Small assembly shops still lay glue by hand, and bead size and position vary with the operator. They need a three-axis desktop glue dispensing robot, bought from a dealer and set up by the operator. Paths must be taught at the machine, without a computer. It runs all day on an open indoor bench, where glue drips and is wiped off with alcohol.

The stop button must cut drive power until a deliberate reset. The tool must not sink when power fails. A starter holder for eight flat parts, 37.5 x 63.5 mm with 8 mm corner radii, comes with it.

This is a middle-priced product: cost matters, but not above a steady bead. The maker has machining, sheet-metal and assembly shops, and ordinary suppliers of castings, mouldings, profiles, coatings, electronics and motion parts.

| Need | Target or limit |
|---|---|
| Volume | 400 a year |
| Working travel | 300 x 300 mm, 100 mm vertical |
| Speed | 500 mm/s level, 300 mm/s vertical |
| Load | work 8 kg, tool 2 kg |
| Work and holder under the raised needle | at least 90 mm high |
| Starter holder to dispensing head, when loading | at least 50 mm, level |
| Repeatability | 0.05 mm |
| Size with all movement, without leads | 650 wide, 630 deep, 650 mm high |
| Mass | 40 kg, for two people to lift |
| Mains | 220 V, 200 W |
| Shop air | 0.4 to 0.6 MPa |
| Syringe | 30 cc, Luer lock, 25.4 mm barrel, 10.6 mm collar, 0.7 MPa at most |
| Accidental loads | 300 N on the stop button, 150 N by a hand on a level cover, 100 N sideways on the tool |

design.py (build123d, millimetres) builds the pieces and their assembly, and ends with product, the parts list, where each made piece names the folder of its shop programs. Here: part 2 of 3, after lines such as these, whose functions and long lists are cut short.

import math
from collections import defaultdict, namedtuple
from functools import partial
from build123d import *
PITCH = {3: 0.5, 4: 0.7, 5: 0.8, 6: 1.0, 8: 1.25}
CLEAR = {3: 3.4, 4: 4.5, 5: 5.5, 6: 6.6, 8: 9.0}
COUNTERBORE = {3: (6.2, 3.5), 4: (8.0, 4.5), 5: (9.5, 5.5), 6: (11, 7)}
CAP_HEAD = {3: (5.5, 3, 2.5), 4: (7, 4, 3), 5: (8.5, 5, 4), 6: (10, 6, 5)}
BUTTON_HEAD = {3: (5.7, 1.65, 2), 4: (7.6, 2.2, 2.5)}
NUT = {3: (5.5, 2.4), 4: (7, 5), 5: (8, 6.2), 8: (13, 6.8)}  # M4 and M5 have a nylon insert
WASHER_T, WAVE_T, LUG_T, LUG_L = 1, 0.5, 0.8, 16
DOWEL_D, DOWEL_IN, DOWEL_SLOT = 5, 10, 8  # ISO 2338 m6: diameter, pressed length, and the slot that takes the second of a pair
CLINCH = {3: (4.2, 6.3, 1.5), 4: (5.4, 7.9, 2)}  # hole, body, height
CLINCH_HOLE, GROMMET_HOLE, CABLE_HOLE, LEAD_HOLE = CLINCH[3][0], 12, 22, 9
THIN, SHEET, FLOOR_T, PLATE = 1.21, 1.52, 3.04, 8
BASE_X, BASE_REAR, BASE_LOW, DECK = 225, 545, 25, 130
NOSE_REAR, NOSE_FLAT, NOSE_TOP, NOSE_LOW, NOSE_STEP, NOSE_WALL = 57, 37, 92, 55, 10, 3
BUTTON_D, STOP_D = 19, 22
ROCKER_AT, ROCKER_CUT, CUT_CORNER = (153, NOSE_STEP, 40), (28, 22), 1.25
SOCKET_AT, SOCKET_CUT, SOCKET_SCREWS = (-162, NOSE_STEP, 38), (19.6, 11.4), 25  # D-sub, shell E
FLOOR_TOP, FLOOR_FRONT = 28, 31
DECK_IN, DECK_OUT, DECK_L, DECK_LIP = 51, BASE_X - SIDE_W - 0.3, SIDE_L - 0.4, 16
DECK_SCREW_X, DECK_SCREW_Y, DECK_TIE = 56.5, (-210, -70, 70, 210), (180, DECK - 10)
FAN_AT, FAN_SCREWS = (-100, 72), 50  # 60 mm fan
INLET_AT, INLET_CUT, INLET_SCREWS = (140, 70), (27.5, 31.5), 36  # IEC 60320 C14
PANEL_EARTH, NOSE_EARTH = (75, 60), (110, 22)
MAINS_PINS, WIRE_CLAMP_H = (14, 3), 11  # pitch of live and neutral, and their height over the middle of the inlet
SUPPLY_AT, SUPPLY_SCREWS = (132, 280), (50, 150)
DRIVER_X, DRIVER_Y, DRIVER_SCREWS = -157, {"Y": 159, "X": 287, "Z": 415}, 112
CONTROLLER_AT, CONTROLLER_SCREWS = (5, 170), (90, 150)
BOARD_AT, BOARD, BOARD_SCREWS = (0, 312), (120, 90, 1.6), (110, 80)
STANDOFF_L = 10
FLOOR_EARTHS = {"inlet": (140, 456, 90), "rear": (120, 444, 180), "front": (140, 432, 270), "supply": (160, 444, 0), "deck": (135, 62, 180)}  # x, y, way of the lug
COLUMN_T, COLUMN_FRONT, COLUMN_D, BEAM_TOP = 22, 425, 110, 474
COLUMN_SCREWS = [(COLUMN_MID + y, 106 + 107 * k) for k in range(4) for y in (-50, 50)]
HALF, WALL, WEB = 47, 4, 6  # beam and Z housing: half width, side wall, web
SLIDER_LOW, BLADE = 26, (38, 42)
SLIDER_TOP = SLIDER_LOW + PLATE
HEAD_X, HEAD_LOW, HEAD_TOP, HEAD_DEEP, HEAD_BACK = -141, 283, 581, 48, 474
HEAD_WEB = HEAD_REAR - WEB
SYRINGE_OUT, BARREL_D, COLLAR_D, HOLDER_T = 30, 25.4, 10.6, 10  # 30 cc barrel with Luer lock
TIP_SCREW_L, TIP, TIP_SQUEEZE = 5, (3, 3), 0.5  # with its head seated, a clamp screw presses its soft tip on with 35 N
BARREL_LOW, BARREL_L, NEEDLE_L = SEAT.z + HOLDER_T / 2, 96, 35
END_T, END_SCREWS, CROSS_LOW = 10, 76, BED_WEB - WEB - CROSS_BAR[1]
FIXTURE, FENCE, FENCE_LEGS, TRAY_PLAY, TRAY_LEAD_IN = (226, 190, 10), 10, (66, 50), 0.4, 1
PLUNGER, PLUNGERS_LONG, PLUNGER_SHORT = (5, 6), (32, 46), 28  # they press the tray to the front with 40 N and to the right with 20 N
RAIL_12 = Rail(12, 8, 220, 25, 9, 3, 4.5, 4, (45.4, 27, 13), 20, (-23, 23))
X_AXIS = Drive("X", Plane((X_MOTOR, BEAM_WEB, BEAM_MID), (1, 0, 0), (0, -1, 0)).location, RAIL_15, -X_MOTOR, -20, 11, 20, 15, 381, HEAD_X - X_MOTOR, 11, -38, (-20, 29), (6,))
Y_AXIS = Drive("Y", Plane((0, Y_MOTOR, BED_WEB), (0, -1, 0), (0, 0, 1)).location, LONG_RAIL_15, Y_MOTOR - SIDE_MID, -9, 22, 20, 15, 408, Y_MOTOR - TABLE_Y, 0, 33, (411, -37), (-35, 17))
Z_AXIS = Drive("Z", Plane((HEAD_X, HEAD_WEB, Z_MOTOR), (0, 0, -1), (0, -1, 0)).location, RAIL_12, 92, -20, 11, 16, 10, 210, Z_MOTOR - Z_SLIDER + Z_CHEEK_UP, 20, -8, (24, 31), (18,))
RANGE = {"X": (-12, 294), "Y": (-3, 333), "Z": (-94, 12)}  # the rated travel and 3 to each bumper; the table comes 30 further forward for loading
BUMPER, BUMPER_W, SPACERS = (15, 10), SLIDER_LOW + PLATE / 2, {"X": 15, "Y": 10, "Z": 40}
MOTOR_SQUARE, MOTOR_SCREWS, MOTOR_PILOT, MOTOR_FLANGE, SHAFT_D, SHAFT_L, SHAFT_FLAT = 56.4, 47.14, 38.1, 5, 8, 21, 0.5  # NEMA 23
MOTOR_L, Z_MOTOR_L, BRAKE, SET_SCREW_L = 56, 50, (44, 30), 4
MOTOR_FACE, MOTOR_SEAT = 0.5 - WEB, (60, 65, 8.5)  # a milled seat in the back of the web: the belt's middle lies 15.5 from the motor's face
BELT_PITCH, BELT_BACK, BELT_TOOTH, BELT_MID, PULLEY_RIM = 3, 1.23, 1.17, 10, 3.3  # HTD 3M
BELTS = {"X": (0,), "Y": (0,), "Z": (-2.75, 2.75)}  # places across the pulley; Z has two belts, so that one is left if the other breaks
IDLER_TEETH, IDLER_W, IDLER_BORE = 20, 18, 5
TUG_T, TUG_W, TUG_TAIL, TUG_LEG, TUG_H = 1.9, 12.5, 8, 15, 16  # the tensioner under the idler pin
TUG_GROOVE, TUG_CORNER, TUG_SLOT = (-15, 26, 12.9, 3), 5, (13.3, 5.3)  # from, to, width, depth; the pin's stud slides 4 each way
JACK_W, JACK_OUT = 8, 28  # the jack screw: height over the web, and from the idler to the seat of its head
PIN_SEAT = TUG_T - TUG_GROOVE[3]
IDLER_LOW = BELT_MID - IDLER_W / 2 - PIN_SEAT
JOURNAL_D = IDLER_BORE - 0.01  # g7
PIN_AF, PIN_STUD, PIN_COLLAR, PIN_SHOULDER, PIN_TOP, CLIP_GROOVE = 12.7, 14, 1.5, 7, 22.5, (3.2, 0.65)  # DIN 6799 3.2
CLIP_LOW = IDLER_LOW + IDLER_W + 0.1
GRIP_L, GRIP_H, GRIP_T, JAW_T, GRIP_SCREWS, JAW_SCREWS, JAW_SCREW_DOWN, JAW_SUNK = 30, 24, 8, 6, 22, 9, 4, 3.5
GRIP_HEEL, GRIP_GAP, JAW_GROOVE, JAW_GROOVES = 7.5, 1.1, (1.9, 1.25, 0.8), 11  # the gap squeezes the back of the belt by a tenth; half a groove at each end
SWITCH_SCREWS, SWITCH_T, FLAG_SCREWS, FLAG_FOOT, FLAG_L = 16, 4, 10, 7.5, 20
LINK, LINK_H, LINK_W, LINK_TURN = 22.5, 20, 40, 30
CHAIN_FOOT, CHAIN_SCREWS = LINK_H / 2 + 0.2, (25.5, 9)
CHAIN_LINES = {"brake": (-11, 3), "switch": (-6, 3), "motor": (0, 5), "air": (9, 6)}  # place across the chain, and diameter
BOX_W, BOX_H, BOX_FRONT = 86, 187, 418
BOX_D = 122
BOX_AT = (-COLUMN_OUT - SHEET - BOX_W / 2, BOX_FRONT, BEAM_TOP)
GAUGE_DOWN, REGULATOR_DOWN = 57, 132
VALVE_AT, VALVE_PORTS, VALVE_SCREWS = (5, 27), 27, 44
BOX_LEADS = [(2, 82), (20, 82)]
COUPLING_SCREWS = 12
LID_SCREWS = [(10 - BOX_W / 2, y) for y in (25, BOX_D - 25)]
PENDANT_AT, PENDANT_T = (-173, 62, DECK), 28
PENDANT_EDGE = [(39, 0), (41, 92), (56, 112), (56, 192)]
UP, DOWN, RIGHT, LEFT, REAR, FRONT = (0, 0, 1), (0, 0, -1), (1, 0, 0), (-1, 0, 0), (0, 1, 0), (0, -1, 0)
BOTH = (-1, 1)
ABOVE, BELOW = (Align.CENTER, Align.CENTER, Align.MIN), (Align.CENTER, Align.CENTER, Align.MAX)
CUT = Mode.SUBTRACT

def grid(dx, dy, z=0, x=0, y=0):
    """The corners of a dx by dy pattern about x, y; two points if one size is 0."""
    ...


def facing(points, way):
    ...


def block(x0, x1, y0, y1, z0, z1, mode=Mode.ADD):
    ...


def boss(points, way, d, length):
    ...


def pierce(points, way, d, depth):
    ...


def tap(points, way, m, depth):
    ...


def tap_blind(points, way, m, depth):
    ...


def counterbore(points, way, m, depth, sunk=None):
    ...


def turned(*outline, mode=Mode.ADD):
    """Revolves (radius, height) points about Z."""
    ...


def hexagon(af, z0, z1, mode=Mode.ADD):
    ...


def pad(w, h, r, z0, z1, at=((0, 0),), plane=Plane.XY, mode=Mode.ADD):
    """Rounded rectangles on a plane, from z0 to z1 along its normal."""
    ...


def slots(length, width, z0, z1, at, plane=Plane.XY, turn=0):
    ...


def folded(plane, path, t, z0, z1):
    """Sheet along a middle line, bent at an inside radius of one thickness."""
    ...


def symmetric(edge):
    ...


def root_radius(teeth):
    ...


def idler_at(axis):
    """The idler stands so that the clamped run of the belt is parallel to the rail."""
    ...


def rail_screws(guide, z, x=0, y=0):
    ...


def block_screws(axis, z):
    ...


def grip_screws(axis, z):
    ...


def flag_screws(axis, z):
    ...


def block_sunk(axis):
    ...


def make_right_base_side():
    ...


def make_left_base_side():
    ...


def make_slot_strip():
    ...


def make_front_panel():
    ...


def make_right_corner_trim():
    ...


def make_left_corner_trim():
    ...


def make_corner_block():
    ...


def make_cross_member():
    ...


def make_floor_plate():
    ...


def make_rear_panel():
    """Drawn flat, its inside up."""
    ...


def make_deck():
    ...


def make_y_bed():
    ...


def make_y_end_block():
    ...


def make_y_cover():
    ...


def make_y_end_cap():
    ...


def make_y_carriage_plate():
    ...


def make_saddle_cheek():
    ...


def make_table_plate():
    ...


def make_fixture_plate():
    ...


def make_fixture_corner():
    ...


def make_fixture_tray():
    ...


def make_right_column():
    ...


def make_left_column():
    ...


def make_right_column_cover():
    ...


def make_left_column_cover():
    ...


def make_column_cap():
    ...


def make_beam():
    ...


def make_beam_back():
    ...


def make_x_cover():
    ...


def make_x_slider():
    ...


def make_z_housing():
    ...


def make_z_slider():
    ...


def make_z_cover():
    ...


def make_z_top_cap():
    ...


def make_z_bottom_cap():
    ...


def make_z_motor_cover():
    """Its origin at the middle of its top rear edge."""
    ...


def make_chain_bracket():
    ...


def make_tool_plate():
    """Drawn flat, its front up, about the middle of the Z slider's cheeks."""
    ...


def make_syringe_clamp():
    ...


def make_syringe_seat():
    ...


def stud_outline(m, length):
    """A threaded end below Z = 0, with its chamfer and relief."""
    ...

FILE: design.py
# Pieces that the three drives share

def make_belt_tensioner():
    """Lies in a groove under the idler pin's collar; the jack screw draws its leg toward the end wall."""
    leg = TUG_LEG + TUG_T / 2
    with BuildPart() as tug:
        folded(Plane.XZ, [(-TUG_TAIL, TUG_T / 2), (leg, TUG_T / 2), (leg, TUG_H)], TUG_T, -TUG_W / 2, TUG_W / 2)
        pierce([(0, 0, TUG_T)], UP, TUG_SLOT[1], TUG_T)
        tap([(TUG_LEG + TUG_T, 0, TUG_GROOVE[3] + JACK_W)], RIGHT, 3, TUG_T)
    return tug.part


def make_idler_pin():
    r, (groove, width) = JOURNAL_D / 2, CLIP_GROOVE
    with BuildPart() as pin:
        turned(*stud_outline(5, PIN_STUD), (PIN_SHOULDER / 2, 0), (PIN_SHOULDER / 2, IDLER_LOW), (r, IDLER_LOW), (r, CLIP_LOW), (groove / 2, CLIP_LOW),
               (groove / 2, CLIP_LOW + width), (r, CLIP_LOW + width), (r, PIN_TOP - 0.4), (r - 0.4, PIN_TOP), (0, PIN_TOP))
        hexagon(PIN_AF, 0, PIN_COLLAR)
    return pin.part


def make_belt_clamp():
    """Hangs under a carriage; its heel sets the gap to the jaw."""
    with BuildPart() as grip:
        block(-GRIP_L / 2, GRIP_L / 2, 0, GRIP_T, -GRIP_H, 0)
        block(-GRIP_L / 2, GRIP_L / 2, 0, GRIP_GAP, -GRIP_H, -GRIP_HEEL, CUT)
        counterbore(grid(JAW_SCREWS, 0, -JAW_SCREW_DOWN, y=GRIP_T), REAR, 3, GRIP_T, JAW_SUNK)
        tap_blind(grid(GRIP_SCREWS, 0, y=GRIP_T / 2), UP, 3, 7)
    return grip.part


def make_belt_clamp_plate():
    width, depth, radius = JAW_GROOVE
    with BuildPart() as jaw:
        block(-GRIP_L / 2, GRIP_L / 2, -JAW_T, 0, -GRIP_H, -0.5)
        tap(grid(JAW_SCREWS, 0, -JAW_SCREW_DOWN), REAR, 3, JAW_T)
        pad(width, 2 * depth, radius, -GRIP_H, 0, [(BELT_PITCH * (k - JAW_GROOVES // 2), 0) for k in range(JAW_GROOVES)], mode=CUT)
    return jaw.part


def make_home_flag():
    with BuildPart() as flag:
        folded(Plane.YZ, [(-FLAG_FOOT - 4.5, -THIN / 2), (0, -THIN / 2), (0, -18)], THIN, -FLAG_L / 2, FLAG_L / 2)
        pierce(grid(FLAG_SCREWS, 0, y=-FLAG_FOOT), UP, CLEAR[3], THIN)
    return flag.part


# Air box

def make_air_box():
    """Open to the left; its origin at the middle of its top front edge."""
    wall, edge, mid, bend = (BOX_W - THIN) / 2, -BOX_W / 2, THIN / 2, 2 * THIN + 0.6
    with BuildPart() as box:
        folded(Plane.XY, [(edge, mid), (wall, mid), (wall, BOX_D - mid), (edge, BOX_D - mid)], THIN, bend - BOX_H, -bend)
        folded(Plane.XZ, [(edge, -mid), (wall, -mid), (wall, mid - BOX_H), (edge, mid - BOX_H)], THIN, bend - BOX_D, -bend)
        for y in (0, BOX_D - THIN):  # the front and rear walls close the corners
            block(edge, BOX_W / 2 - bend, y, y + THIN, -BOX_H, 0)
        for z in (-THIN, -BOX_H):
            block(edge, BOX_W / 2 - bend, THIN + 0.2, BOX_D - THIN - 0.2, z, z + THIN)
        pierce([(0, 0, -GAUGE_DOWN)], FRONT, 40.5, THIN)
        pierce([(0, 0, -REGULATOR_DOWN)], FRONT, 30.5, THIN)
        pierce(grid(VALVE_PORTS, 0, 0, *VALVE_AT), UP, 15, THIN)  # the fittings pass through, and seal on the valve
        pierce(grid(VALVE_SCREWS, 0, 0, VALVE_AT[0], VALVE_AT[1] + 9), UP, CLEAR[3], THIN)
        pierce([(x, y, 0) for x, y in LID_SCREWS], UP, 4, BOX_H)
        pierce([(x, y, -BOX_H) for x, y in BOX_LEADS], DOWN, GROMMET_HOLE, THIN)
        pierce([(BOX_W / 2, y - BOX_FRONT, z - BEAM_TOP) for y, z in COLUMN_SCREWS[4:]], RIGHT, CLEAR[4] + 0.3, THIN)
    return box.part


def make_air_box_lid():
    face, top, low = (THIN - BOX_W) / 2, -1.5 * THIN, 1.5 * THIN - BOX_H
    with BuildPart() as lid:
        folded(Plane.XZ, [(face + 15, top), (face, top), (face, low), (face + 15, low)], THIN, THIN + 0.5 - BOX_D, -THIN - 0.5)
        pierce([(x, y, 0) for x, y in LID_SCREWS], UP, CLINCH_HOLE, BOX_H)
    return lid.part


def make_interface_board():
    with BuildPart() as board:
        Box(*BOARD, align=ABOVE)
        pierce(grid(*BOARD_SCREWS, BOARD[2]), UP, 3.2, BOARD[2])
    return board.part


# Bought: fasteners

def cap_screw(m, length):
    d, h, key = CAP_HEAD[m]
    with BuildPart() as screw:
        turned((0, -length), (0.38 * m, -length), (m / 2, 0.12 * m - length), (m / 2, 0), (d / 2, 0), (d / 2, 0.9 * h), (0.45 * d, h), (0, h))
        hexagon(key, 0.45 * h, h, CUT)
    return screw.part


def button_screw(m, length):
    d, h, key = BUTTON_HEAD[m]
    with BuildPart() as screw:
        turned((0, -length), (0.38 * m, -length), (m / 2, 0.12 * m - length), (m / 2, 0), (d / 2, 0), (d / 2, 0.15 * h), (0.45 * d, 0.4 * h), (0.23 * d, h), (0, h))
        hexagon(key, 0.4 * h, h, CUT)
    return screw.part


def countersunk_screw(m, length):
    with BuildPart() as screw:
        turned((0, -length), (0.4 * m, -length), (m / 2, 0.1 * m - length), (m / 2, -0.62 * m), (1.12 * m, 0), (0, 0))
        hexagon(BUTTON_HEAD[m][2], -0.44 * m, 0, CUT)
    return screw.part


def nut(m, size=None):
    af, h = size or NUT[m]
    with BuildPart() as body:
        hexagon(af, 0, h)
        Hole(m / 2)
    return body.part


def round_part(*outline):
    with BuildPart() as body:
        turned(*outline)
    return body.part


def ring(bore, d, z0, z1):
    return round_part((bore / 2, z0), (d / 2, z0), (d / 2, z1), (bore / 2, z1))


def clinch_nut(m):
    hole, d, h = CLINCH[m]
    return round_part((m / 2, -0.9), (hole / 2, -0.9), (hole / 2, 0), (d / 2, 0), (d / 2, h), (m / 2, h))


def dowel(length):
    r = DOWEL_D / 2
    return round_part((0, 0), (r - 0.5, 0), (r, 0.5), (r, length - 0.5), (r - 0.5, length), (0, length))


def make_ball_plunger():
    """Its ball pressed in as far as the tray presses it."""
    d, length = PLUNGER
    with BuildPart() as plunger:
        turned((0, -length), (d / 2 - 0.4, -length), (d / 2, 0.4 - length), (d / 2, 0), (0, 0))
        with Locations((0, 0, TRAY_PLAY - 2)):
            Sphere(2)
    return plunger.part


def make_clamp_screw_tip():
    d, length = TIP
    return round_part((0, -TIP_SCREW_L - length), (d / 2, -TIP_SCREW_L - length), (d / 2, -TIP_SCREW_L), (0, -TIP_SCREW_L))


def make_e_clip():
    with BuildPart() as clip:
        turned((1.6, 0), (3.5, 0), (3.5, 0.6), (1.6, 0.6))
        block(0, 4, -1.3, 1.3, 0, 0.6, CUT)
    return clip.part


def make_grommet():
    return round_part((4.5, -1.5), (7.5, -1.5), (7.5, 0), (6, 0), (6, SHEET), (6.7, SHEET), (6, 3), (4.5, 3))


def cable_bush(d, length):
    r = d / 2
    return round_part((r - 1, -length), (r - 0.4, -length), (r, 1 - length), (r, -2.7), (r + 0.25, -1.7), (r, -1.6), (r + 0.25, -0.6), (r, -0.5),
                      (r, 0), (r + 1.5, 0), (r + 1.5, 1.2), (r - 0.4, 1.2), (r - 1, 0.6))


def make_earth_lug():
    with BuildPart() as lug:
        turned((2.15, 0), (4.5, 0), (4.5, LUG_T), (2.15, LUG_T))
        block(3.5, 10, -2.5, 2.5, 0, LUG_T)
        block(9, LUG_L, -3, 3, 0, 4)
    return lug.part


def make_wire_clamp():
    with BuildPart() as clamp:
        pad(24, 10, 2, -WIRE_CLAMP_H, 0)
        Hole(CLEAR[3] / 2)
        for x, _, z in grid(MAINS_PINS[0], 0, INLET_AT[1] + MAINS_PINS[1] - CROSS_LOW):
            pierce([(x, 5, z)], REAR, 2.5, 10)
            block(x, 2 * x, -5, 5, z - 0.9, z + 0.9, CUT)
    return clamp.part


def make_foot():
    with BuildPart() as foot:
        turned((0, 0), (21, 0), (22, 1), (22, 6), (18, 10), (7, 13), (4, 13), (4, 42), (0, 42))
        hexagon(13, 12, 17)
    return foot.part


# Bought: drives

def motor(length, brake):
    """Its face at Z = 0, the shaft's side up."""
    with BuildPart() as case:
        pad(MOTOR_SQUARE, MOTOR_SQUARE, 4, -length, 0)
        pad(20, 20, 4, -length, -MOTOR_FLANGE, grid(MOTOR_SQUARE, MOTOR_SQUARE), mode=CUT)
        boss([(0, 0, 0)], UP, MOTOR_PILOT, 1.6)
        block(-8, 8, -MOTOR_SQUARE / 2 - 6, 0, 3 - length, 13 - length)  # plug
        if brake:
            boss([(0, 0, -length)], DOWN, *BRAKE)
        pierce(grid(MOTOR_SCREWS, MOTOR_SCREWS), UP, 5, MOTOR_FLANGE)
        pierce([(0, 0, 1.6)], UP, SHAFT_D + 0.1, length - 2)
        pierce([(0, 0, -10)], UP, 35.4, length - 20)
    return case.part


def rotor(length):
    r = SHAFT_D / 2
    with BuildPart() as body:
        turned((0, 4 - length), (r, 4 - length), (r, 10.2 - length), (17.5, 10.2 - length), (17.5, -10.2), (r, -10.2), (r, SHAFT_L - 0.5), (r - 0.5, SHAFT_L), (0, SHAFT_L))
        block(r - SHAFT_FLAT, r, -r, r, 3, SHAFT_L, CUT)
        block(-r, r, r - SHAFT_FLAT, r, 3, SHAFT_L, CUT)
    return body.part


def set_screw_height(axis):
    """The small pulley has a hub; the others carry their set screws under the belt."""
    return -axis.width / 2 - 4.5 if axis is Z_AXIS else 0


def toothed_wheel(teeth, width):
    r, half = root_radius(teeth), width / 2 + 0.5
    with BuildSketch() as outline:
        Circle(r)
        with PolarLocations(r - BELT_TOOTH + 0.9, teeth):
            Circle(1, mode=CUT)
    extrude(outline.sketch, half, both=True)
    for s in BOTH:
        boss([(0, 0, s * half)], (0, 0, s), 2 * (r + PULLEY_RIM), 1)


def pulley(axis):
    with BuildPart() as wheel:
        toothed_wheel(axis.teeth, axis.width)
        if axis is Z_AXIS:
            boss([(0, 0, -axis.width / 2 - 0.5)], DOWN, 16, 7.4)
        Hole(SHAFT_D / 2)
        pierce([(10, 0, set_screw_height(axis))], RIGHT, 4, 8)
        pierce([(0, 10, set_screw_height(axis))], REAR, 4, 8)
    return wheel.part


def make_idler():
    with BuildPart() as wheel:
        toothed_wheel(IDLER_TEETH, IDLER_W - 3)
        Hole(3.83)
        for s in BOTH:
            pierce([(0, 0, s * IDLER_W / 2)], (0, 0, s), 11, 0.3)  # the bearings' shields
    return wheel.part


def belt(axis):
    """About the pulley's middle; the teeth are set out from the start of the clamped run."""
    small, large = root_radius(axis.teeth), root_radius(IDLER_TEETH)
    far, sink = Vector(axis.span, small - large), BELT_TOOTH - 0.9
    back = 270 - 2 * math.degrees(math.atan2(large - small, axis.span))

    def polar(r, angle):
        return Vector(r, 0).rotate(Axis.Z, angle)

    with BuildPart() as band:
        with BuildSketch():
            for more, mode in ((BELT_BACK, Mode.ADD), (0, CUT)):
                with BuildLine():
                    wrap = ThreePointArc(*[polar(small + more, a) for a in (90, 180, back)])
                    turn = ThreePointArc(*[far + polar(large + more, a) for a in (back, 0, 90)])
                    Line(wrap @ 1, turn @ 0)
                    Line(turn @ 1, wrap @ 0)
                make_face(mode=mode)
            teeth = [polar(small - sink, side) + polar(u, run) for side, run in ((90, 0), (back, back + 90)) for u in range(0, axis.span + 1, BELT_PITCH)]
            teeth += [polar(small - sink, 90 + 360 * k / axis.teeth) for k in range(1, axis.teeth // 2)]
            teeth += [far + polar(large - sink, 90 - 360 * k / IDLER_TEETH) for k in range(1, IDLER_TEETH // 2)]
            with Locations(*teeth):
                Circle(0.9)
        extrude(amount=axis.width / len(BELTS[axis.name]) / 2, both=True)
    return band.part


def rail(guide):
    with BuildPart() as bar:
        Box(guide.length, guide.w, guide.h, align=ABOVE)
        pierce(grid(0, guide.w + 0.6, 0.7 * guide.h, guide.length / 2), RIGHT, 2.4, guide.length)  # ball tracks
        pierce(rail_screws(guide, guide.h), UP, guide.screw + 0.5, guide.h)
        pierce(rail_screws(guide, guide.h), UP, CAP_HEAD[guide.screw][0] + 0.5, guide.sunk)
    return bar.part


def block_thread(guide):
    return 3.5 if guide is RAIL_12 else 6


def rail_block(guide):
    length, w, h = guide.block
    with BuildPart() as body:
        block(-length / 2, length / 2, 0.5 - w / 2, w / 2 - 0.5, 0.37 * guide.h, h - 0.7)  # end caps with wipers
        block(8 - length / 2, length / 2 - 8, -w / 2, w / 2, 0.37 * guide.h, h)
        block(-length / 2, length / 2, -guide.w / 2 - 0.03, guide.w / 2 + 0.03, 0, guide.h + 0.03, CUT)
        boss(grid(0, guide.w + 0.6, 0.7 * guide.h, -length / 2), RIGHT, 2.34, length)  # ball rows
        if guide is not RAIL_12:
            boss([(length / 2, 0, h - 5.5)], RIGHT, 6, 5.5)  # grease nipple
        pierce(grid(guide.block_screws, guide.block_screws, h), UP, guide.screw, block_thread(guide))
    return body.part


def make_home_switch():
    with BuildPart() as switch:
        pad(24, 13, 2, 0, SWITCH_T)
        block(-3, 3, -6.5, 6.5, SWITCH_T, 15.4)
        block(-3, 3, -2.5, 2.5, 6, 15.4, CUT)
        block(-14, -12, -3, 3, 0.3, SWITCH_T)  # keyed socket
        pierce(grid(SWITCH_SCREWS, 0, SWITCH_T), UP, 3.4, SWITCH_T)
    return switch.part


def make_bumper():
    r, h = BUMPER[0] / 2, BUMPER[1]
    return round_part((0, -6), (2, -6), (2, 0), (r, 0), (r, h - 1), (r - 1, h), (0, h))


def bumper_spacer(length):
    with BuildPart() as spacer:
        hexagon(7, 0, length)
        boss([(0, 0, 0)], DOWN, 4, 6)
        pierce([(0, 0, length)], UP, 4, 7.5)
    return spacer.part


def chain_eyes(length):
    """The outer plates of a link, from the eye at the origin."""
    for s in BOTH:
        boss([(0, s * LINK_W / 2, 0)], (0, -s, 0), LINK_H, 2.4)
        block(0, length, s * LINK_W / 2, s * (LINK_W / 2 - 2.4), -LINK_H / 2, LINK_H / 2)
    pierce([(0, LINK_W / 2, 0)], REAR, 6.2, LINK_W)


def chain_pins(x, length):
    """The inner plates of a link, up to the pin at x."""
    for s in BOTH:
        boss([(x, s * (LINK_W / 2 - 5), 0)], (0, s, 0), LINK_H, 2.4)
        block(x - length, x, s * (LINK_W / 2 - 5), s * (LINK_W / 2 - 2.6), -LINK_H / 2, LINK_H / 2)
        boss([(x, s * (LINK_W / 2 - 5), 0)], (0, s, 0), 6, 5)


def make_chain_link():
    with BuildPart() as link:
        chain_eyes(12)
        chain_pins(LINK, 12)
        for s in BOTH:
            block(LINK - 12, 12, s * LINK_W / 2, s * (LINK_W / 2 - 5), -LINK_H / 2, LINK_H / 2)
            block(4.5, LINK - 4.5, 5.2 - LINK_W / 2, LINK_W / 2 - 5.2, s * LINK_H / 2, s * (LINK_H / 2 - 2.5))
            block(LINK - 12, LINK - 4.5, 5 - LINK_W / 2, LINK_W / 2 - 5, s * LINK_H / 2, s * (LINK_H / 2 - 2.5))
    return link.part


def chain_end(way):
    """The fixed end (-1) has the pins, the moving end (1) the eyes."""
    with BuildPart() as end:
        chain_eyes(31) if way > 0 else chain_pins(0, 31)
        block(way * 11, way * 31, -LINK_W / 2, LINK_W / 2, way * CHAIN_FOOT, way * (CHAIN_FOOT - 2.5))
        pierce(grid(0, CHAIN_SCREWS[1], way * CHAIN_FOOT, way * CHAIN_SCREWS[0]), (0, 0, way), 3.6, 2.5)
        block(way * 13, way * 19, 2 - LINK_W / 2, LINK_W / 2 - 2, way * CHAIN_FOOT, -way * 6)  # strain relief: the lines are pressed into a comb
        for side, d in CHAIN_LINES.values():
            pierce([(way * 19, side, 0)], (way, 0, 0), d, 6)
            block(way * 13, way * 19, side - 0.4 * d, side + 0.4 * d, 0, -way * 6, CUT)
    return end.part


# Bought: electrics

def make_power_supply():
    with BuildPart() as supply:
        Box(115, 215, 30, align=ABOVE)
        block(-56, 56, -107.5, -93, 8, 30, CUT)
        block(-36, 52, -106, -93, 8, 18)  # terminals
        slots(40, 3, 29, 30, [(x, 8 * k) for x in (-25, 25) for k in range(-9, 12)])
        pierce(grid(*SUPPLY_SCREWS), DOWN, 4, 7)
    return supply.part


def make_stepper_driver():
    with BuildPart() as driver:
        Box(75.5, 118, 4, align=ABOVE)
        Box(75.5, 102, 34, align=ABOVE)
        block(37, 49, -48, -20, 8, 20)  # step and direction plug
        block(37, 49, 8, 46, 8, 20)  # supply and motor plug
        for k in range(6):
            block(-37.75, -25, -51, 51, 6 + 4.5 * k, 8.5 + 4.5 * k, CUT)
        pierce(grid(0, DRIVER_SCREWS, 4), UP, 4.5, 4)
    return driver.part


def make_motion_controller():
    with BuildPart() as card:
        Box(100, 160, 1.6, align=ABOVE)
        block(-49, -40, -66, 66, 1.6, 12)
        for s in BOTH:
            block(-36, 36, s * 79, s * 70, 1.6, 12)
        pad(20, 20, 1, 1.6, 3.2, [(5, 20), (5, -15)])
        pad(7, 5, 0.5, 1.6, 5, [(-30, 10 * k) for k in range(-5, 6)])
        boss([(35, 40, 1.6), (35, 55, 1.6)], UP, 10, 13)
        pierce(grid(*CONTROLLER_SCREWS, 1.6), UP, 3.4, 1.6)
    return card.part


def make_fan():
    with BuildPart() as fan:
        pad(60, 60, 4, 0, 15)
        Hole(28.5)
        Cylinder(13, 14, align=ABOVE)
        with PolarLocations(20, 4):
            Box(19, 3, 2, align=ABOVE)
        with Locations((0, 0, 8.5)), PolarLocations(19, 7):
            Box(16, 13, 1, rotation=(35, 0, 0))
        pierce(grid(FAN_SCREWS, FAN_SCREWS, 15), UP, 4.5, 15)
    return fan.part


def make_mains_inlet():
    with BuildPart() as inlet:
        pad(44, 35, 4, 0, 3)
        pad(INLET_CUT[0] - 0.5, INLET_CUT[1] - 0.5, 2, -20, 0)
        pad(24, 16, 3, -14, 3, [(0, 5)], mode=CUT)
        pad(22, 8, 1, 3, 4, [(0, -10)])  # fuse drawer
        for x, y in ((-7, 3), (0, 7), (7, 3)):
            block(x - 1, x + 1, y - 2, y + 2, -28, -1)
        pierce(grid(INLET_SCREWS, 0, 3), UP, 3.4, 3)
    return inlet.part


def make_push_button():
    with BuildPart() as button:
        turned((0, -30), (8, -30), (8, -20), (BUTTON_D / 2, -20), (BUTTON_D / 2, 0), (10.8, 0), (10.8, 0.8), (9, 2), (7.6, 2), (7.6, -3), (0, -3))
    return button.part


def button_cap(r):
    return round_part((0, -3), (r, -3), (r, 1.6), (r - 0.4, 2), (0, 2))


def make_emergency_stop():
    with BuildPart() as stop:
        turned((0, -42), (10.5, -42), (10.5, -16), (STOP_D / 2, -16), (STOP_D / 2, 0), (12.5, 0), (12.5, 4), (7, 5), (7, -2), (0, -2))
    return stop.part


def make_stop_mushroom():
    with BuildPart() as head:
        turned((0, -2), (6.9, -2), (6.9, 9), (14, 10), (14, 19), (0, 19))
        fillet(head.edges().filter_by(GeomType.CIRCLE).sort_by(Axis.Z)[-1], 4)
        with Locations((0, 0, 12)), PolarLocations(14.8, 12):
            Cylinder(1.4, 8, mode=CUT)
    return head.part


def make_power_switch():
    with BuildPart() as switch:
        pad(31, 25, 1.5, 0, 2)
        pad(ROCKER_CUT[0] - 0.2, ROCKER_CUT[1] - 0.2, 1, -20, 0)
        pad(24, 18, 1, -4, 2, mode=CUT)
        for s in BOTH:  # snap arms
            block(s * 11.9, s * 12.9, -5, 5, -16, -NOSE_WALL, CUT)
            block(s * 12.9, s * 14.4, -4, 4, -6, -NOSE_WALL)
        for x, y, _ in grid(12, 10):
            block(x - 0.4, x + 0.4, y - 3, y + 3, -28, -20)
    return switch.part


def make_power_rocker():
    with BuildPart() as rocker:
        with BuildSketch(Plane.XZ):
            Polygon((-11.8, -4), (11.8, -4), (11.8, 7), (0, 4), (-11.8, 3), align=None)
        extrude(amount=8.8, both=True)
    return rocker.part


def make_pendant_socket():
    with BuildPart() as socket:
        pad(31, 12.5, 1, 0, 1)
        pad(16.3, 7.9, 2, 1, 6)
        pad(19, 10.8, 2, -10, 0)
        pierce(grid(SOCKET_SCREWS, 0, 1), UP, 3.2, 1)
    return socket.part


def make_jack_post():
    with BuildPart() as post:
        hexagon(4.75, 0, 5)
        boss([(0, 0, 0)], DOWN, 3, 5)
        pierce([(0, 0, 5)], UP, 3, 4.5)
    return post.part


PLUG_L = 42


def make_pendant_plug():
    with BuildPart() as plug:
        pad(33, 15, 3, 0, 14)
        with BuildSketch(Plane.XY.offset(14)):
            RectangleRounded(18, 15, 3)
        with BuildSketch(Plane.XY.offset(30)):
            RectangleRounded(13, 12, 4)
        loft()
        turned((0, 30), (5, 30), (3.8, PLUG_L), (0, PLUG_L))
        for z in range(32, PLUG_L - 1, 3):  # ribs of the boot
            turned((3.2, z), (6, z), (6, z + 1), (3.2, z + 1), mode=CUT)
        pierce(grid(SOCKET_SCREWS, 0, 14), UP, 3.3, 14)
    return plug.part


def make_plug_screw():
    return round_part((0, -17), (1.5, -17), (1.5, 0), (2.4, 0), (2.4, 8), (3.1, 9), (3.1, 18), (0, 18))


WINDOW_AT, KEYPAD_AT = [(0, 152)], [(0, 67)]


def make_pendant():
    with BuildPart() as case:
        with BuildSketch() as outline:
            Polygon(*symmetric(PENDANT_EDGE), align=None)
            fillet(outline.vertices(), 12)
        extrude(amount=PENDANT_T)
        fillet(case.edges().filter_by(Plane.XY), 6)
        with BuildSketch(Plane.XY.offset(11)):  # the seam between the shells
            add(outline.sketch)
            offset(amount=-0.6, mode=CUT)
        extrude(amount=0.8, mode=CUT)
        pad(98, 64, 6, PENDANT_T - 1.5, PENDANT_T, WINDOW_AT, mode=CUT)
        pad(64, 98, 3, PENDANT_T - 1, PENDANT_T, KEYPAD_AT, mode=CUT)
        pad(36, 17, 2, -5, 0, [(0, PENDANT_T / 2)], Plane.XZ, CUT)
        pierce(grid(SOCKET_SCREWS, 0, PENDANT_T / 2, y=5), FRONT, 3, 5)
    return case.part


def make_pendant_window():
    with BuildPart() as window:
        pad(98, 64, 6, PENDANT_T - 1.5, PENDANT_T, WINDOW_AT)
        pad(62, 40, 1, PENDANT_T - 1.5, PENDANT_T, WINDOW_AT, mode=CUT)
    return window.part


def make_pendant_display():
    with BuildPart() as display:
        pad(62, 40, 1, PENDANT_T - 1.5, PENDANT_T - 0.3, WINDOW_AT)
    return display.part


def make_pendant_keypad():
    top = PENDANT_T - 0.3
    with BuildPart() as keypad:
        pad(64, 98, 3, PENDANT_T - 1, top, KEYPAD_AT)
        pad(8, 8, 1.5, top, top + 1, [(-25 + 10.5 * i, 26 + 11.5 * j) for i in range(4) for j in range(4)])
        pad(12, 8, 1.5, top, top + 1, [(22, 26 + 11.5 * j) for j in range(7)] + [(x, 108) for x in (-22, 0, 22)])
        pad(10, 8, 3, top, top + 1, [(-23 + 14 * i, 72 + 11.5 * j) for i in range(3) for j in range(3)])
    return keypad.part


# Bought: air and glue

def make_gauge():
    with BuildPart() as gauge:
        turned((0, -50), (4.5, -50), (4.5, -38), (5, -38), (5, -22), (20, -22), (20, 0), (22.5, 0), (22.5, 3), (20.5, 6), (17, 6), (17, 5), (18, 5), (18, 4), (17, 4), (17, 2), (18, 2), (18, 1), (0, 1))
        pierce([(0, 0, -50)], DOWN, 4, 10)
    return gauge.part


def make_gauge_dial():
    with BuildPart() as dial:
        boss([(0, 0, 1)], UP, 36, 1)
        with Locations((0, 0, 2)), PolarLocations(14, 11, -45, 270, endpoint=True):
            Box(3.5, 0.7, 0.6, mode=CUT)
        with BuildSketch(Plane.XY.offset(2)):  # the hand
            Polygon((-1, -6), (1, -6), (0.3, 12), (-0.3, 12), align=None)
            Circle(2.2)
        extrude(amount=1)
    return dial.part


def make_gauge_clamp():
    with BuildPart() as clamp:
        folded(Plane.XZ, [(-23, 0), (-23, -25), (23, -25), (23, 0)], 1.5, -8, 8)
        Hole(5.2)
    return clamp.part


def make_regulator():
    with BuildPart() as body:
        pad(40, 40, 5, -42, -THIN)
        boss([(0, 0, -THIN)], UP, 30, 10)
        for x, y in ((0, -26), (0, 26), (-26, 0)):  # push-in elbows: inlet, outlet, gauge
            boss([(0, 0, -28)], (x, y, 0), 9, 26)
            boss([(x, y, -22)], DOWN, 11, 24)
    return body.part


def make_regulator_knob():
    with BuildPart() as knob:
        turned((0, 10 - THIN), (13.5, 10 - THIN), (12.5, 31), (11, 33), (0, 33))
        with Locations((0, 0, 24)), PolarLocations(13.6, 16):
            Cylinder(1.3, 20, mode=CUT)
    return knob.part


def make_regulator_nut():
    with BuildPart() as collar:
        turned((15, 0), (18, 0), (18, 6), (17, 7), (15, 7))
        with PolarLocations(18.6, 18):
            Cylinder(1.2, 16, mode=CUT)
    return collar.part


G_EIGHTH = 9.73  # G1/8 thread

def make_solenoid_valve():
    with BuildPart() as valve:
        block(-26, 26, -11, 13, -24, 0)
        block(-24, 0, 13, 50, -24, -2)  # coil
        block(-21, -3, 50, 66, -22, -4)  # plug
        boss([(14, 13, -13)], REAR, 11, 16)  # push-in inlet
        pierce(grid(VALVE_PORTS, 0), UP, G_EIGHTH, 9)
        pierce(grid(VALVE_SCREWS, 0, y=9), UP, 3, 7)
    return valve.part


def make_silencer():
    with BuildPart() as silencer:
        turned((0, -7), (G_EIGHTH / 2, -7), (G_EIGHTH / 2, 0), (5.8, 0), (5.8, 23), (4.8, 25), (0, 25))
        hexagon(12, 0, 7)
    return silencer.part


def make_outlet_fitting():
    with BuildPart() as fitting:
        turned((0, -7), (G_EIGHTH / 2, -7), (G_EIGHTH / 2, 0), (5, 0), (5, 9), (0, 9))
        hexagon(12, 0, 5)
        Hole(2)
    return fitting.part


def make_air_coupling():
    """An elbow block with a quick-coupling plug; X points up, Y to the rear, Z away from the column."""
    with BuildPart() as coupling:
        block(-COUPLING_SCREWS - 5, 5, -5, 22, 0, 3)
        block(-9, 5, 6, 22, 0, 22)
        boss([(5, 14, 14)], RIGHT, 13, 4)
        boss([(5, 14, 14)], RIGHT, 8, 11)
        boss([(0, 22, 11)], REAR, 10, 12)
        pierce([(0, 0, 3), (-COUPLING_SCREWS, 0, 3)], UP, CLEAR[4], 3)
        pierce([(16, 14, 14)], RIGHT, 5, 19)
        pierce([(0, 34, 11)], REAR, 4, 22)
    return coupling.part


def make_syringe_barrel():
    r = BARREL_D / 2
    with BuildPart() as barrel:
        pad(44, 28, 12, BARREL_L - 2, BARREL_L)
        turned((0, -13), (2, -13), (2.2, -2), (4, -2), (4, -11), (COLLAR_D / 2, -11), (COLLAR_D / 2, 0), (8, 0), (r, 4), (r, BARREL_L), (0, BARREL_L))
        turned((0, -13), (1, -13), (1, 1), (7.5, 1.5), (11.3, 5), (11.3, BARREL_L), (0, BARREL_L), mode=CUT)
    return barrel.part


def make_syringe_piston():
    return round_part((0, 58), (7.5, 58.5), (11.3, 62), (11.3, 74), (10.3, 74), (10.3, 63), (0, 60))


def make_needle_hub():
    return round_part((0.45, -23), (1.6, -23), (3, -14), (3.2, -7), (4, -7), (4, -6), (2.15, -6), (2, -14), (0.45, -17))


def make_needle():
    return ring(0.6, 0.9, -NEEDLE_L, -17)


ADAPTER_H = 25


def make_syringe_adapter():
    with BuildPart() as adapter:
        pad(51, 20, 5, -5, 7)
        block(-22.3, 22.3, -10, 10, -2.1, 0, CUT)
        block(-16, 16, -10, 10, -5, 0, CUT)
        turned((0, -12), (11, -12), (11, -9), (9.3, -9), (9.3, -6.5), (11, -6.5), (11, 7), (8, 10), (4.5, 11), (4.5, 17), (6, 17), (6, 22), (4, ADAPTER_H), (0, ADAPTER_H))
        Hole(1.5)
    return adapter.part


def make_adapter_seal():
    with BuildPart() as seal:
        with Locations((0, 0, -7.75)):
            Torus(10.3, 1.15)
    return seal.part


# The pieces: shape, and how each is made or bought

SHAPES, PIECES = {}, {}
EXTRUDED, MILLED, STEEL, STAINLESS, ALLOY_SHEET, ACETAL = "aluminium 6063-T6", "aluminium 6061-T6", "steel DC01", "stainless steel 430", "aluminium 5052-H32", "acetal (POM)"
GALVANISED, TURNED = "galvanised steel DX51D", "free-cutting steel 11SMnPb30"
SILVER, GOLD, PALE, CREAM, BLACK = "#e6e9e8 anodised", "#cf9238 anodised", "#e6e9e8 paint", "#e9e7d8 paint", "black plastic"


def made(name, shape, material, finish, **more):
    SHAPES[name], PIECES[name] = shape, {"folder": name.lower().replace(" ", "_"), "material": material, "finish": finish, **more}


def bought(name, shape, sold_as, material=None, finish=None, grams=None, threads=None):
    words = {"bought": sold_as, "material": material, "finish": finish, "grams": grams, "threads": threads}
    SHAPES[name], PIECES[name] = shape, {word: value for word, value in words.items() if value}


def thread(points, way, d, length, male=False, pitch=None):
    return [{"male": male, "d": d, "pitch": pitch or PITCH[d], "from": p, "to": tuple(Vector(p) + Vector(way) * length)} for p in points]


def list_pieces():
    origin = [(0, 0, 0)]
    made("Right base side", make_right_base_side, EXTRUDED, SILVER)
    made("Left base side", make_left_base_side, EXTRUDED, SILVER)
    made("Slot strip", make_slot_strip, "PVC", "#2b302e plastic")
    made("Front panel", make_front_panel, EXTRUDED, SILVER)
    made("Right corner trim", make_right_corner_trim, MILLED, GOLD)
    made("Left corner trim", make_left_corner_trim, MILLED, GOLD)
    made("Corner block", make_corner_block, MILLED, "aluminium")
    made("Cross member", make_cross_member, MILLED, "aluminium")
    made("Floor plate", make_floor_plate, GALVANISED, "zinc steel")
    made("Rear panel", make_rear_panel, STEEL, PALE)
    made("Deck", make_deck, STAINLESS, "stainless steel")
    made("Y bed", make_y_bed, EXTRUDED, "aluminium")
    made("Y end block", make_y_end_block, MILLED, "aluminium")
    made("Y cover", make_y_cover, EXTRUDED, SILVER)
    made("Y end cap", make_y_end_cap, STAINLESS, "stainless steel")
    made("Y carriage plate", make_y_carriage_plate, MILLED, "aluminium")
    made("Saddle cheek", make_saddle_cheek, MILLED, "aluminium")
    made("Table plate", make_table_plate, MILLED, GOLD)
    made("Fixture plate", make_fixture_plate, ACETAL, "#2e3034 plastic")
    made("Fixture corner", make_fixture_corner, ACETAL, "#2e3034 plastic")
    made("Fixture tray", make_fixture_tray, ACETAL, "#3c3d41 plastic")
    made("Right column", make_right_column, EXTRUDED, SILVER)
    made("Left column", make_left_column, EXTRUDED, SILVER)
    made("Right column cover", make_right_column_cover, ALLOY_SHEET, SILVER)
    made("Left column cover", make_left_column_cover, ALLOY_SHEET, SILVER)
    made("Column cap", make_column_cap, ALLOY_SHEET, SILVER)
    made("Beam", make_beam, EXTRUDED, SILVER)
    made("Beam back", make_beam_back, ALLOY_SHEET, SILVER)
    made("X cover", make_x_cover, EXTRUDED, SILVER)
    made("X slider", make_x_slider, MILLED, SILVER)
    made("Z housing", make_z_housing, EXTRUDED, SILVER)
    made("Z slider", make_z_slider, MILLED, SILVER)
    made("Z cover", make_z_cover, EXTRUDED, SILVER)
    made("Z top cap", make_z_top_cap, MILLED, GOLD)
    made("Z bottom cap", make_z_bottom_cap, MILLED, GOLD)
    made("Z motor cover", make_z_motor_cover, STEEL, PALE)
    made("Chain bracket", make_chain_bracket, STEEL, "black paint")
    made("Tool plate", make_tool_plate, MILLED, GOLD)
    made("Syringe clamp", make_syringe_clamp, MILLED, GOLD)
    made("Syringe seat", make_syringe_seat, MILLED, GOLD)
    made("Belt tensioner", make_belt_tensioner, STEEL, "zinc steel")
    made("Idler pin", make_idler_pin, TURNED, "blackened steel")
    made("Belt clamp", make_belt_clamp, MILLED, "aluminium")
    made("Belt clamp plate", make_belt_clamp_plate, MILLED, "aluminium")
    made("Home flag", make_home_flag, STEEL, "zinc steel")
    made("Air box", make_air_box, STEEL, CREAM)
    made("Air box lid", make_air_box_lid, STEEL, CREAM)
    made("Interface board", make_interface_board, "FR4", "green plastic")

    for kind, standard, shape, finish, sizes in (
            ("Cap screw", "ISO4762", cap_screw, "blackened steel", {3: (8, 10, 14, 16), 4: (8, 10, 12, 14, 16), 5: (12, 16, 25), 6: (16, 25)}),
            ("Button screw", "ISO7380", button_screw, "stainless steel", {3: (6,), 4: (10, 25)}),
            ("Countersunk screw", "ISO10642", countersunk_screw, "stainless steel", {3: (12,), 4: (16,)})):
        for m, lengths in sizes.items():
            for length in lengths:
                bought(f"{kind} M{m}x{length}", partial(shape, m, length), f"{standard} M{m}x{length}", finish=finish)
    for m in NUT:
        bought(f"Nut M{m}", partial(nut, m), f"ISO{10511 if m in (4, 5) else 4032} M{m}")
    bought("Set screw", partial(round_part, (0, -SET_SCREW_L), (1.5, -SET_SCREW_L), (2, 0.5 - SET_SCREW_L), (2, 0), (0, 0)), f"ISO4026 M4x{SET_SCREW_L}")
    bought("Wave washer", partial(ring, 5.3, 10, 0, WAVE_T), "DIN137 M5")
    bought("Wave washer M3", partial(ring, 3.2, 7, 0, WAVE_T), "DIN137 M3")
    bought("Washer M5", partial(ring, 5.3, 10, 0, WASHER_T), "ISO7089 M5")
    bought("Serrated washer", partial(ring, 4.3, 8, 0, WAVE_T), "serrated lock washer DIN 6798 A, 4.3", "steel", "zinc steel")
    bought("Clinch nut", partial(clinch_nut, 3), "CLINCH M3")
    bought("Clinch nut M4", partial(clinch_nut, 4), "CLINCH M4")
    bought("Standoff", partial(ring, 3, CLINCH_HOLE, 0, STANDOFF_L), f"STANDOFF M3x{STANDOFF_L}")
    bought("Earth stud", partial(round_part, (0, 0), (2, 0), (2, 11.5), (1.5, 12), (0, 12)), "STUD M4x12")
    bought("Earth lug", make_earth_lug, "ring terminal M4, 2.5 mm2", "copper")
    bought("Wire clamp", make_wire_clamp, "screw-on nylon clip for two wires of 2.5 mm", "PA6", "white plastic")
    for name, length in (("Dowel", 16), ("Long dowel", 24)):
        bought(name, partial(dowel, length), f"ISO2338 {DOWEL_D}x{length}")
    bought("Ball plunger", make_ball_plunger, "spring ball plunger M5 x 6 with slotted nose and locking patch, stroke 1, 6 to 13 N", "stainless steel", "stainless steel",
           threads=thread(origin, DOWN, *PLUNGER, True))
    tipped = "socket head clamp screw M4 with urethane tip, 90 Shore A"
    bought("Clamp screw", partial(cap_screw, 4, TIP_SCREW_L), tipped, "steel", "blackened steel", threads=thread(origin, DOWN, 4, TIP_SCREW_L, True))
    bought("Clamp screw tip", make_clamp_screw_tip, tipped, "TPU", "black rubber")
    bought("E clip", make_e_clip, "DIN6799 3.2")
    bought("Grommet", make_grommet, "rubber grommet for a 12 mm hole", "rubber", "black rubber")
    for name, d, length in (("Cable bush", CABLE_HOLE, 9), ("Lead bush", LEAD_HOLE, 7)):
        bought(name, partial(cable_bush, d, length), f"ribbed push-in rubber cable bush for a {d} mm hole", "rubber", "black rubber")
    bought("Foot", make_foot, "levelling foot M8, 44 mm, with rubber pad", "steel", "chrome", 75, thread([(0, 0, 17)], UP, 8, 25, True))

    for size, length, torque, brake, grams in (("Motor", MOTOR_L, 1.2, "", (580, 193)), ("Z motor", Z_MOTOR_L, 0.9, ", with spring-applied brake 0.6 N m, 4 W", (750, 167))):
        sold_as = f"hybrid stepper motor NEMA 23, 57 x {length}, shaft {SHAFT_D}, 1.8 deg, {torque} N m, 2.8 A, 24 V{brake}"
        bought(size, partial(motor, length, bool(brake)), sold_as, "steel", "black paint", grams[0])
        bought(f"{size} rotor", partial(rotor, length), sold_as, "steel", "steel", grams[1])
    for prefix, axis in (("Drive", X_AXIS), ("Z", Z_AXIS)):
        screws = [t for way in (RIGHT, REAR) for t in thread([(3.5 * way[0], 3.5 * way[1], set_screw_height(axis))], way, 4, 4.5)]
        bought(f"{prefix} pulley", partial(pulley, axis), f"timing pulley HTD 3M, {axis.teeth} teeth, bore {SHAFT_D}", "aluminium", "aluminium", threads=screws)
    idler = f"toothed idler pulley HTD 3M, {IDLER_TEETH} teeth, on two shielded 695 ball bearings, bore {IDLER_BORE}"
    bought("Idler", make_idler, idler, "aluminium", "aluminium")
    bought("Idler sleeve", partial(ring, IDLER_BORE, 7.6, -IDLER_W / 2, IDLER_W / 2), idler, "steel", "steel")
    for axis, series in ((Y_AXIS, "EGH15CA"), (X_AXIS, "EGH15CA"), (Z_AXIS, "MGN12H")):
        guide, length = axis.guide, 2 * axis.span + (axis.teeth + IDLER_TEETH) * BELT_PITCH // 2
        many = len(BELTS[axis.name])
        sold_as = f"toothed belt HTD {length} 3M, 3 mm pitch, {axis.width // many} mm wide" + ", in pairs cut from one sleeve" * (many - 1)
        bought(f"{axis.name} belt", partial(belt, axis), sold_as, "rubber", "black rubber")
        sold_as = f"profile rail guide {series}, size {guide.w}, {guide.length} long"
        holes = grid(guide.block_screws, guide.block_screws, guide.block[2])
        bought(f"{axis.name} rail {guide.w}", partial(rail, guide), sold_as, "steel", "steel")
        bought(f"{axis.name} rail block {guide.w}", partial(rail_block, guide), sold_as, "steel", "steel", threads=thread(holes, DOWN, guide.screw, block_thread(guide)))
    bought("Home switch", make_home_switch, "slotted optical home switch, 5 mm gap, 24 V NPN", "PBT", BLACK)
    bought("Bumper", make_bumper, f"rubber buffer {BUMPER[0]} x {BUMPER[1]} with M4 stud", "rubber", "black rubber", threads=thread(origin, DOWN, 4, 6, True))
    for name, length in SPACERS.items():
        bought(f"{name} bumper spacer", partial(bumper_spacer, length), f"hexagon spacer M4 x {length}, male and female", "steel", "zinc steel",
               threads=thread(origin, DOWN, 4, 6, True) + thread([(0, 0, length)], DOWN, 4, 7.5))
    chain = "drag chain 15 x 30, R42, with end brackets"
    bought("Chain link", make_chain_link, chain, "PA6", BLACK)
    bought("Chain fixed end", partial(chain_end, -1), chain, "PA6", BLACK)
    bought("Chain moving end", partial(chain_end, 1), chain, "PA6", BLACK)

    bought("Power supply", make_power_supply, "enclosed switching power supply 220 V to 24 V, 200 W", "aluminium", "aluminium", 660, thread(grid(*SUPPLY_SCREWS), UP, 4, 7))
    bought("Stepper driver", make_stepper_driver, "microstepping stepper driver DM542, 24 V, 4.2 A", "aluminium", "black paint", 280)
    bought("Motion controller", make_motion_controller, "three-axis dispensing motion controller board, 24 V 5 W, RS-232", "FR4", "green plastic", 150)
    bought("Fan", make_fan, "fan 60 x 15, 24 V 2 W", "PBT", BLACK, 35)
    bought("Mains inlet", make_mains_inlet, "mains inlet IEC C14 with fuse T3.15 A, 250 V", "PA6", BLACK)
    button, stop, switch = "push button 19 mm, momentary, two NO contacts, 24 V", "emergency stop button 22 mm, twist release, two NC contacts", "lit rocker switch KCD4, two poles, 250 V 16 A"
    lit_button = "push button 19 mm with light ring, momentary, 24 V"
    for name, sold_as in (("Push button", button), ("Start button", lit_button)):
        bought(name, make_push_button, sold_as, "stainless steel", "chrome", 22, thread(origin, DOWN, BUTTON_D, 20, True, 1))
    bought("Button cap", partial(button_cap, 7.4), button, "stainless steel", "stainless steel")
    bought("Start cap", partial(button_cap, 5.6), lit_button, "stainless steel", "stainless steel")
    bought("Start ring", partial(ring, 11.6, 15.2, -3, 1.8), lit_button, "PC", "#4a55d8 plastic")
    bought("Button nut", partial(nut, BUTTON_D, (22, 3)), "panel nut M19 x 1", "brass", "chrome", threads=thread(origin, UP, BUTTON_D, 3, pitch=1))
    bought("Emergency stop", make_emergency_stop, stop, "PA6", BLACK, 25, thread(origin, DOWN, STOP_D, 16, True, 1))
    bought("Stop mushroom", make_stop_mushroom, stop, "PC", "#e5283c plastic")
    bought("Stop legend ring", partial(ring, STOP_D + 0.3, 39, 0, 1), "yellow legend ring for a 22 mm stop button", "PC", "#f2d313 plastic")
    bought("Stop nut", partial(nut, STOP_D, (25, 4)), "panel nut M22 x 1", "PA6", BLACK, threads=thread(origin, UP, STOP_D, 4, pitch=1))
    bought("Power switch", make_power_switch, switch, "PA6", BLACK)
    bought("Power rocker", make_power_rocker, switch, "PC", "#f0281a plastic")
    bought("Pendant socket", make_pendant_socket, "D-sub panel socket, 9 pins", "steel", "zinc steel", 8)
    bought("Jack post", make_jack_post, "D-sub jack post M3", "brass", "chrome", threads=thread(origin, DOWN, 3, 5, True) + thread([(0, 0, 5)], DOWN, 3, 4.5))
    bought("Pendant plug", make_pendant_plug, "moulded D-sub plug of an RS-232 lead, 9 pins", "PVC", BLACK)
    bought("Plug screw", make_plug_screw, "D-sub thumb screw M3", "steel", BLACK, threads=thread([(0, 0, -17)], UP, 3, 4, True))
    pendant = "teach pendant of the motion controller, with display and keypad"
    bought("Pendant", make_pendant, pendant, "ABS", "#c3c2a2 plastic", 330, thread(grid(SOCKET_SCREWS, 0, PENDANT_T / 2, y=5), REAR, 3, 5))
    bought("Pendant window", make_pendant_window, pendant, "PC", "#5e4848 plastic")
    bought("Pendant display", make_pendant_display, pendant, "PC", "#9fbcd2 plastic")
    bought("Pendant keypad", make_pendant_keypad, pendant, "PC", "#cfe2ea plastic")

    gauge, regulator = "panel pressure gauge 40 mm, 0 to 1 MPa", "relieving air pressure regulator AR20, 0.05 to 0.7 MPa, with push-in elbows"
    bought("Gauge", make_gauge, gauge, "steel", "chrome", 70, thread([(0, 0, -22)], DOWN, 10, 16, True, 1))
    bought("Gauge dial", make_gauge_dial, gauge, "aluminium", "#d5dfea paint")
    bought("Gauge window", partial(round_part, (0, 4), (18, 4), (18, 5), (0, 5)), gauge, "PC", "clear")
    bought("Gauge clamp", make_gauge_clamp, "U clamp for a 40 mm panel gauge", "steel", "zinc steel")
    bought("Gauge nut", partial(nut, 10, (14, 4)), "panel nut M10 x 1", "brass", "brass", threads=thread(origin, UP, 10, 4, pitch=1))
    bought("Regulator", make_regulator, regulator, "aluminium", "aluminium", 190, thread(origin, UP, 30, 8, True, 1.5))
    bought("Regulator knob", make_regulator_knob, regulator, "ABS", BLACK)
    bought("Regulator nut", make_regulator_nut, "knurled panel ring M30 x 1.5", "PA6", "#a82c3c plastic", threads=thread(origin, UP, 30, 7, pitch=1.5))
    bought("Solenoid valve", make_solenoid_valve, "3/2 solenoid air valve G1/8, 24 V 3 W", "aluminium", "aluminium", 130,
           thread(grid(VALVE_PORTS, 0), DOWN, G_EIGHTH, 9, pitch=0.907) + thread(grid(VALVE_SCREWS, 0, y=9), DOWN, 3, 7))
    port = thread(origin, DOWN, G_EIGHTH, 7, True, 0.907)
    bought("Silencer", make_silencer, "sintered exhaust silencer G1/8", "brass", "brass", threads=port)
    bought("Outlet fitting", make_outlet_fitting, "push-in fitting G1/8 with sealing ring, for 6 mm tube", "brass", "chrome", threads=port)
    bought("Air coupling", make_air_coupling, "wall elbow with quick-coupling plug, for 6 mm hose", "aluminium", "chrome")
    syringe = "30 cc dispensing syringe set for 0.7 MPa: barrel, piston, air adapter and 20 gauge Luer needle"
    bought("Syringe barrel", make_syringe_barrel, syringe, "PP", "#efe2d8 plastic")
    bought("Syringe piston", make_syringe_piston, syringe, "HDPE", "white plastic")
    bought("Needle hub", make_needle_hub, syringe, "PP", "#e9a9b8 plastic")
    bought("Needle", make_needle, syringe, "stainless steel", "stainless steel")
    bought("Syringe adapter", make_syringe_adapter, syringe, "acetal", "#1fa040 plastic")
    bought("Adapter seal", make_adapter_seal, syringe, "rubber NBR", "black rubber")


# Assembly: each call places copies and gives their step of the order

PLACES, BODIES, JOINS, STOPS = defaultdict(list), defaultdict(list, frame=[]), [], []
HEAD = Pos(HEAD_X, HEAD_WEB)
BOX = Pos(BOX_AT)
FLIP = Rot(180, 0, 0)
BACK = Pos(0, BASE_REAR) * Rot(90, 0, 0)
FLOOR_LUGS = {name: Pos(x, y, FLOOR_TOP) * Rot(0, 0, way) for name, (x, y, way) in FLOOR_EARTHS.items()}
DECK_LUG = Plane((DECK_TIE[0], BASE_REAR - DECK_L + SHEET, DECK_TIE[1]), LEFT, REAR).location
REAR_LUG, NOSE_LUG = BACK * Pos(*PANEL_EARTH), Pos(*NOSE_EARTH, BASE_LOW + NOSE_WALL) * Rot(0, 0, 180)


def point(frame, *p):
    return tuple(round(v, 3) for v in (frame * Pos(*p)).position)


def toward(frame, way=UP):
    return tuple(round(v, 4) for v in (frame * Pos(way)).position - frame.position)


def place(piece, spots, body="frame"):
    first = len(PLACES[piece]) + 1
    PLACES[piece] += spots if isinstance(spots, list) else [spots]
    names = [f"{piece}-{k}" for k in range(first, len(PLACES[piece]) + 1)]
    BODIES[body] += names
    return names


def last(piece):
    return f"{piece}-{len(PLACES[piece])}"


def step(names, way, travel=150):
    return {"put": names, "from": way, "travel": travel}


def put(piece, spots, way, body="frame", travel=150):
    return step(place(piece, spots, body), way, travel)


def unit(pieces, spot, way, body="frame"):
    return step([name for piece in pieces for name in place(piece, spot, body)], way)


def fasten(piece, points, way, body="frame", frame=Location()):
    """Fasteners that bear at the points and come from way, both given in frame."""
    return put(piece, [frame * spot for spot in facing(points, way)], toward(frame, way), body, 40)


def locked_screws(points, way, body="frame", frame=Location()):
    """Short M3 screws on pieces that shake, each on a wave washer."""
    return [fasten("Wave washer M3", points, way, body, frame), fasten("Button screw M3x6", [Vector(p) + Vector(way) * WAVE_T for p in points], way, body, frame)]


def joined(into, fitted, how="press"):
    JOINS.extend([name, into, how] for name in fitted["put"])
    return fitted


def group(name, steps, way, travel=150):
    return [{"group": name, "steps": steps}, step([f"@{name}"], way, travel)]


def press_dowels(into, points, way, body="frame", piece="Dowel"):
    return joined(into, fasten(piece, [Vector(p) - Vector(way) * DOWEL_IN for p in points], way, body))


def earth_terminals(lugs, **way):
    """One lug to each stud, under a serrated washer and a nut of its own."""
    return [{"put": place(piece, [lug * Pos(0, 0, z) for lug in lugs]), **way} for piece, z in (("Earth lug", 0), ("Serrated washer", LUG_T), ("Nut M4", LUG_T + WAVE_T))]


def fit_drive(axis, body):
    frame, guide, out, back = axis.frame, axis.guide, toward(axis.frame), toward(axis.frame, DOWN)
    size, prefix = ("Z motor", "Z") if axis is Z_AXIS else ("Motor", "Drive")
    shaft, pin, grip = frame * Pos(0, axis.belt), frame * Pos(*idler_at(axis)), frame * Pos(axis.carriage + axis.clamp, axis.belt + root_radius(axis.teeth), SLIDER_LOW)
    hub, sunk = BELT_MID + set_screw_height(axis), SHAFT_D / 2 - SHAFT_FLAT + SET_SCREW_L
    moving, turning, idling = MOVES[axis.name], f"{axis.name} rotor", f"{axis.name} idler"
    screw, holes = "Cap screw M3x10" if axis is Z_AXIS else "Cap screw M4x14", rail_screws(guide, guide.seat + guide.h - guide.sunk, axis.rail_middle, axis.rail)
    reach = guide.blocks[-1] + guide.block[0] / 2 + 5
    covered = [p for p in holes if abs(p[0] - axis.carriage) < reach]
    blocks = place(f"{axis.name} rail block {guide.w}", [frame * Pos(axis.carriage + u, axis.rail, guide.seat) * Rot(0, 0, 180 * (u < 0)) for u in guide.blocks], moving)
    return [step(place(f"{axis.name} rail {guide.w}", frame * Pos(axis.rail_middle, axis.rail, guide.seat), body) + blocks, out),
            fasten(screw, [p for p in holes if p not in covered], UP, body, frame),
            {**fasten(screw, covered, UP, body, frame), "aside": {name: toward(frame, (math.copysign(2 * reach, axis.rail_middle - axis.carriage), 0, 0)) for name in blocks}},
            put("Home switch", frame * Pos(*axis.switch), out, body),
            fasten("Cap screw M3x8", grid(SWITCH_SCREWS, 0, SWITCH_T, *axis.switch), UP, body, frame),
            put("Belt tensioner", pin * Pos(0, 0, -TUG_GROOVE[3]), out, body),
            put("Idler pin", pin * Pos(0, 0, PIN_SEAT), out, body),  # the groove keeps its hexagon from turning
            fasten("Washer M5", [(0, 0, -WEB)], DOWN, body, pin),
            fasten("Nut M5", [(0, 0, -WEB - WASHER_T)], DOWN, body, pin),
            *group(f"{axis.name} motor", [
                step(place(size, shaft * Pos(0, 0, MOTOR_FACE), body) + place(f"{size} rotor", shaft * Pos(0, 0, MOTOR_FACE), turning), back),
                put(f"{prefix} pulley", shaft * Pos(0, 0, BELT_MID), out, turning),
                fasten("Set screw", [(sunk, 0, hub)], RIGHT, turning, shaft),  # each on its flat, with thread lock
                fasten("Set screw", [(0, sunk, hub)], REAR, turning, shaft)], back),
            fasten("Cap screw M4x10", grid(MOTOR_SCREWS, MOTOR_SCREWS, MOTOR_FACE - MOTOR_FLANGE), DOWN, body, shaft),
            # The clamp is screwed shut on the loose belt at the bench; the belt is then looped over the pulley
            *group(f"{axis.name} belt", [
                put(f"{axis.name} belt", [shaft * Pos(0, 0, BELT_MID + across) for across in BELTS[axis.name]], out, body),
                put("Belt clamp plate", grip, out, moving),
                put("Belt clamp", grip, toward(grip, REAR), moving),
                fasten("Cap screw M3x10", grid(JAW_SCREWS, 0, -JAW_SCREW_DOWN, y=GRIP_T - JAW_SUNK), REAR, moving, grip)], out, 80),
            # The idler is laid into the free end of the loop, and goes onto its pin with the belt, the pin slid in
            step(place("Idler sleeve", pin * Pos(0, 0, BELT_MID), body) + place("Idler", pin * Pos(0, 0, BELT_MID), idling), out),
            put("E clip", pin * Pos(0, 0, PIN_SEAT + CLIP_LOW), toward(frame, LEFT), body, 15)]


def tension_belt(axis, body="frame"):
    """The jack screw draws the idler out to 50 N a run, and the idler's nut is then tightened."""
    u, v = idler_at(axis)
    return fasten("Cap screw M3x14", [(u + JACK_OUT, v, JACK_W)], RIGHT, body, axis.frame)


def fit_carriage(axis, more=list):
    """The carriage comes down on its blocks and on the belt's clamp, and is screwed to both from the open side."""
    body, frame = MOVES[axis.name], axis.frame * Pos(axis.carriage, 0)
    back = toward(frame, DOWN)
    return [*group(f"{axis.name} carriage", [
        put(CARRIAGES[axis.name], frame, back, body),
        put("Home flag", frame * Pos(axis.flag, axis.switch[1], SLIDER_LOW), back, body),
        *locked_screws(flag_screws(axis, SLIDER_LOW - THIN), DOWN, body, frame),
        *more()], toward(frame), 80),
        fasten("Cap screw M3x16" if axis is Z_AXIS else "Cap screw M4x8", block_screws(axis, SLIDER_TOP - block_sunk(axis)), UP, body, frame),
        fasten("Cap screw M3x10", grip_screws(axis, SLIDER_TOP - COUNTERBORE[3][1]), UP, body, frame)]


def fit_bumpers(name, end, points, way, body="frame", spaced=True):
    steps = [fasten(f"{name} bumper spacer", points, way, body)] if spaced else []
    steps.append(fasten("Bumper", [Vector(p) + Vector(way) * SPACERS[name] * spaced for p in points], way, body))
    STOPS.append({"joint": name, "at": RANGE[name][end], "between": [f"{CARRIAGES[name]}-1", last("Bumper")]})
    return steps
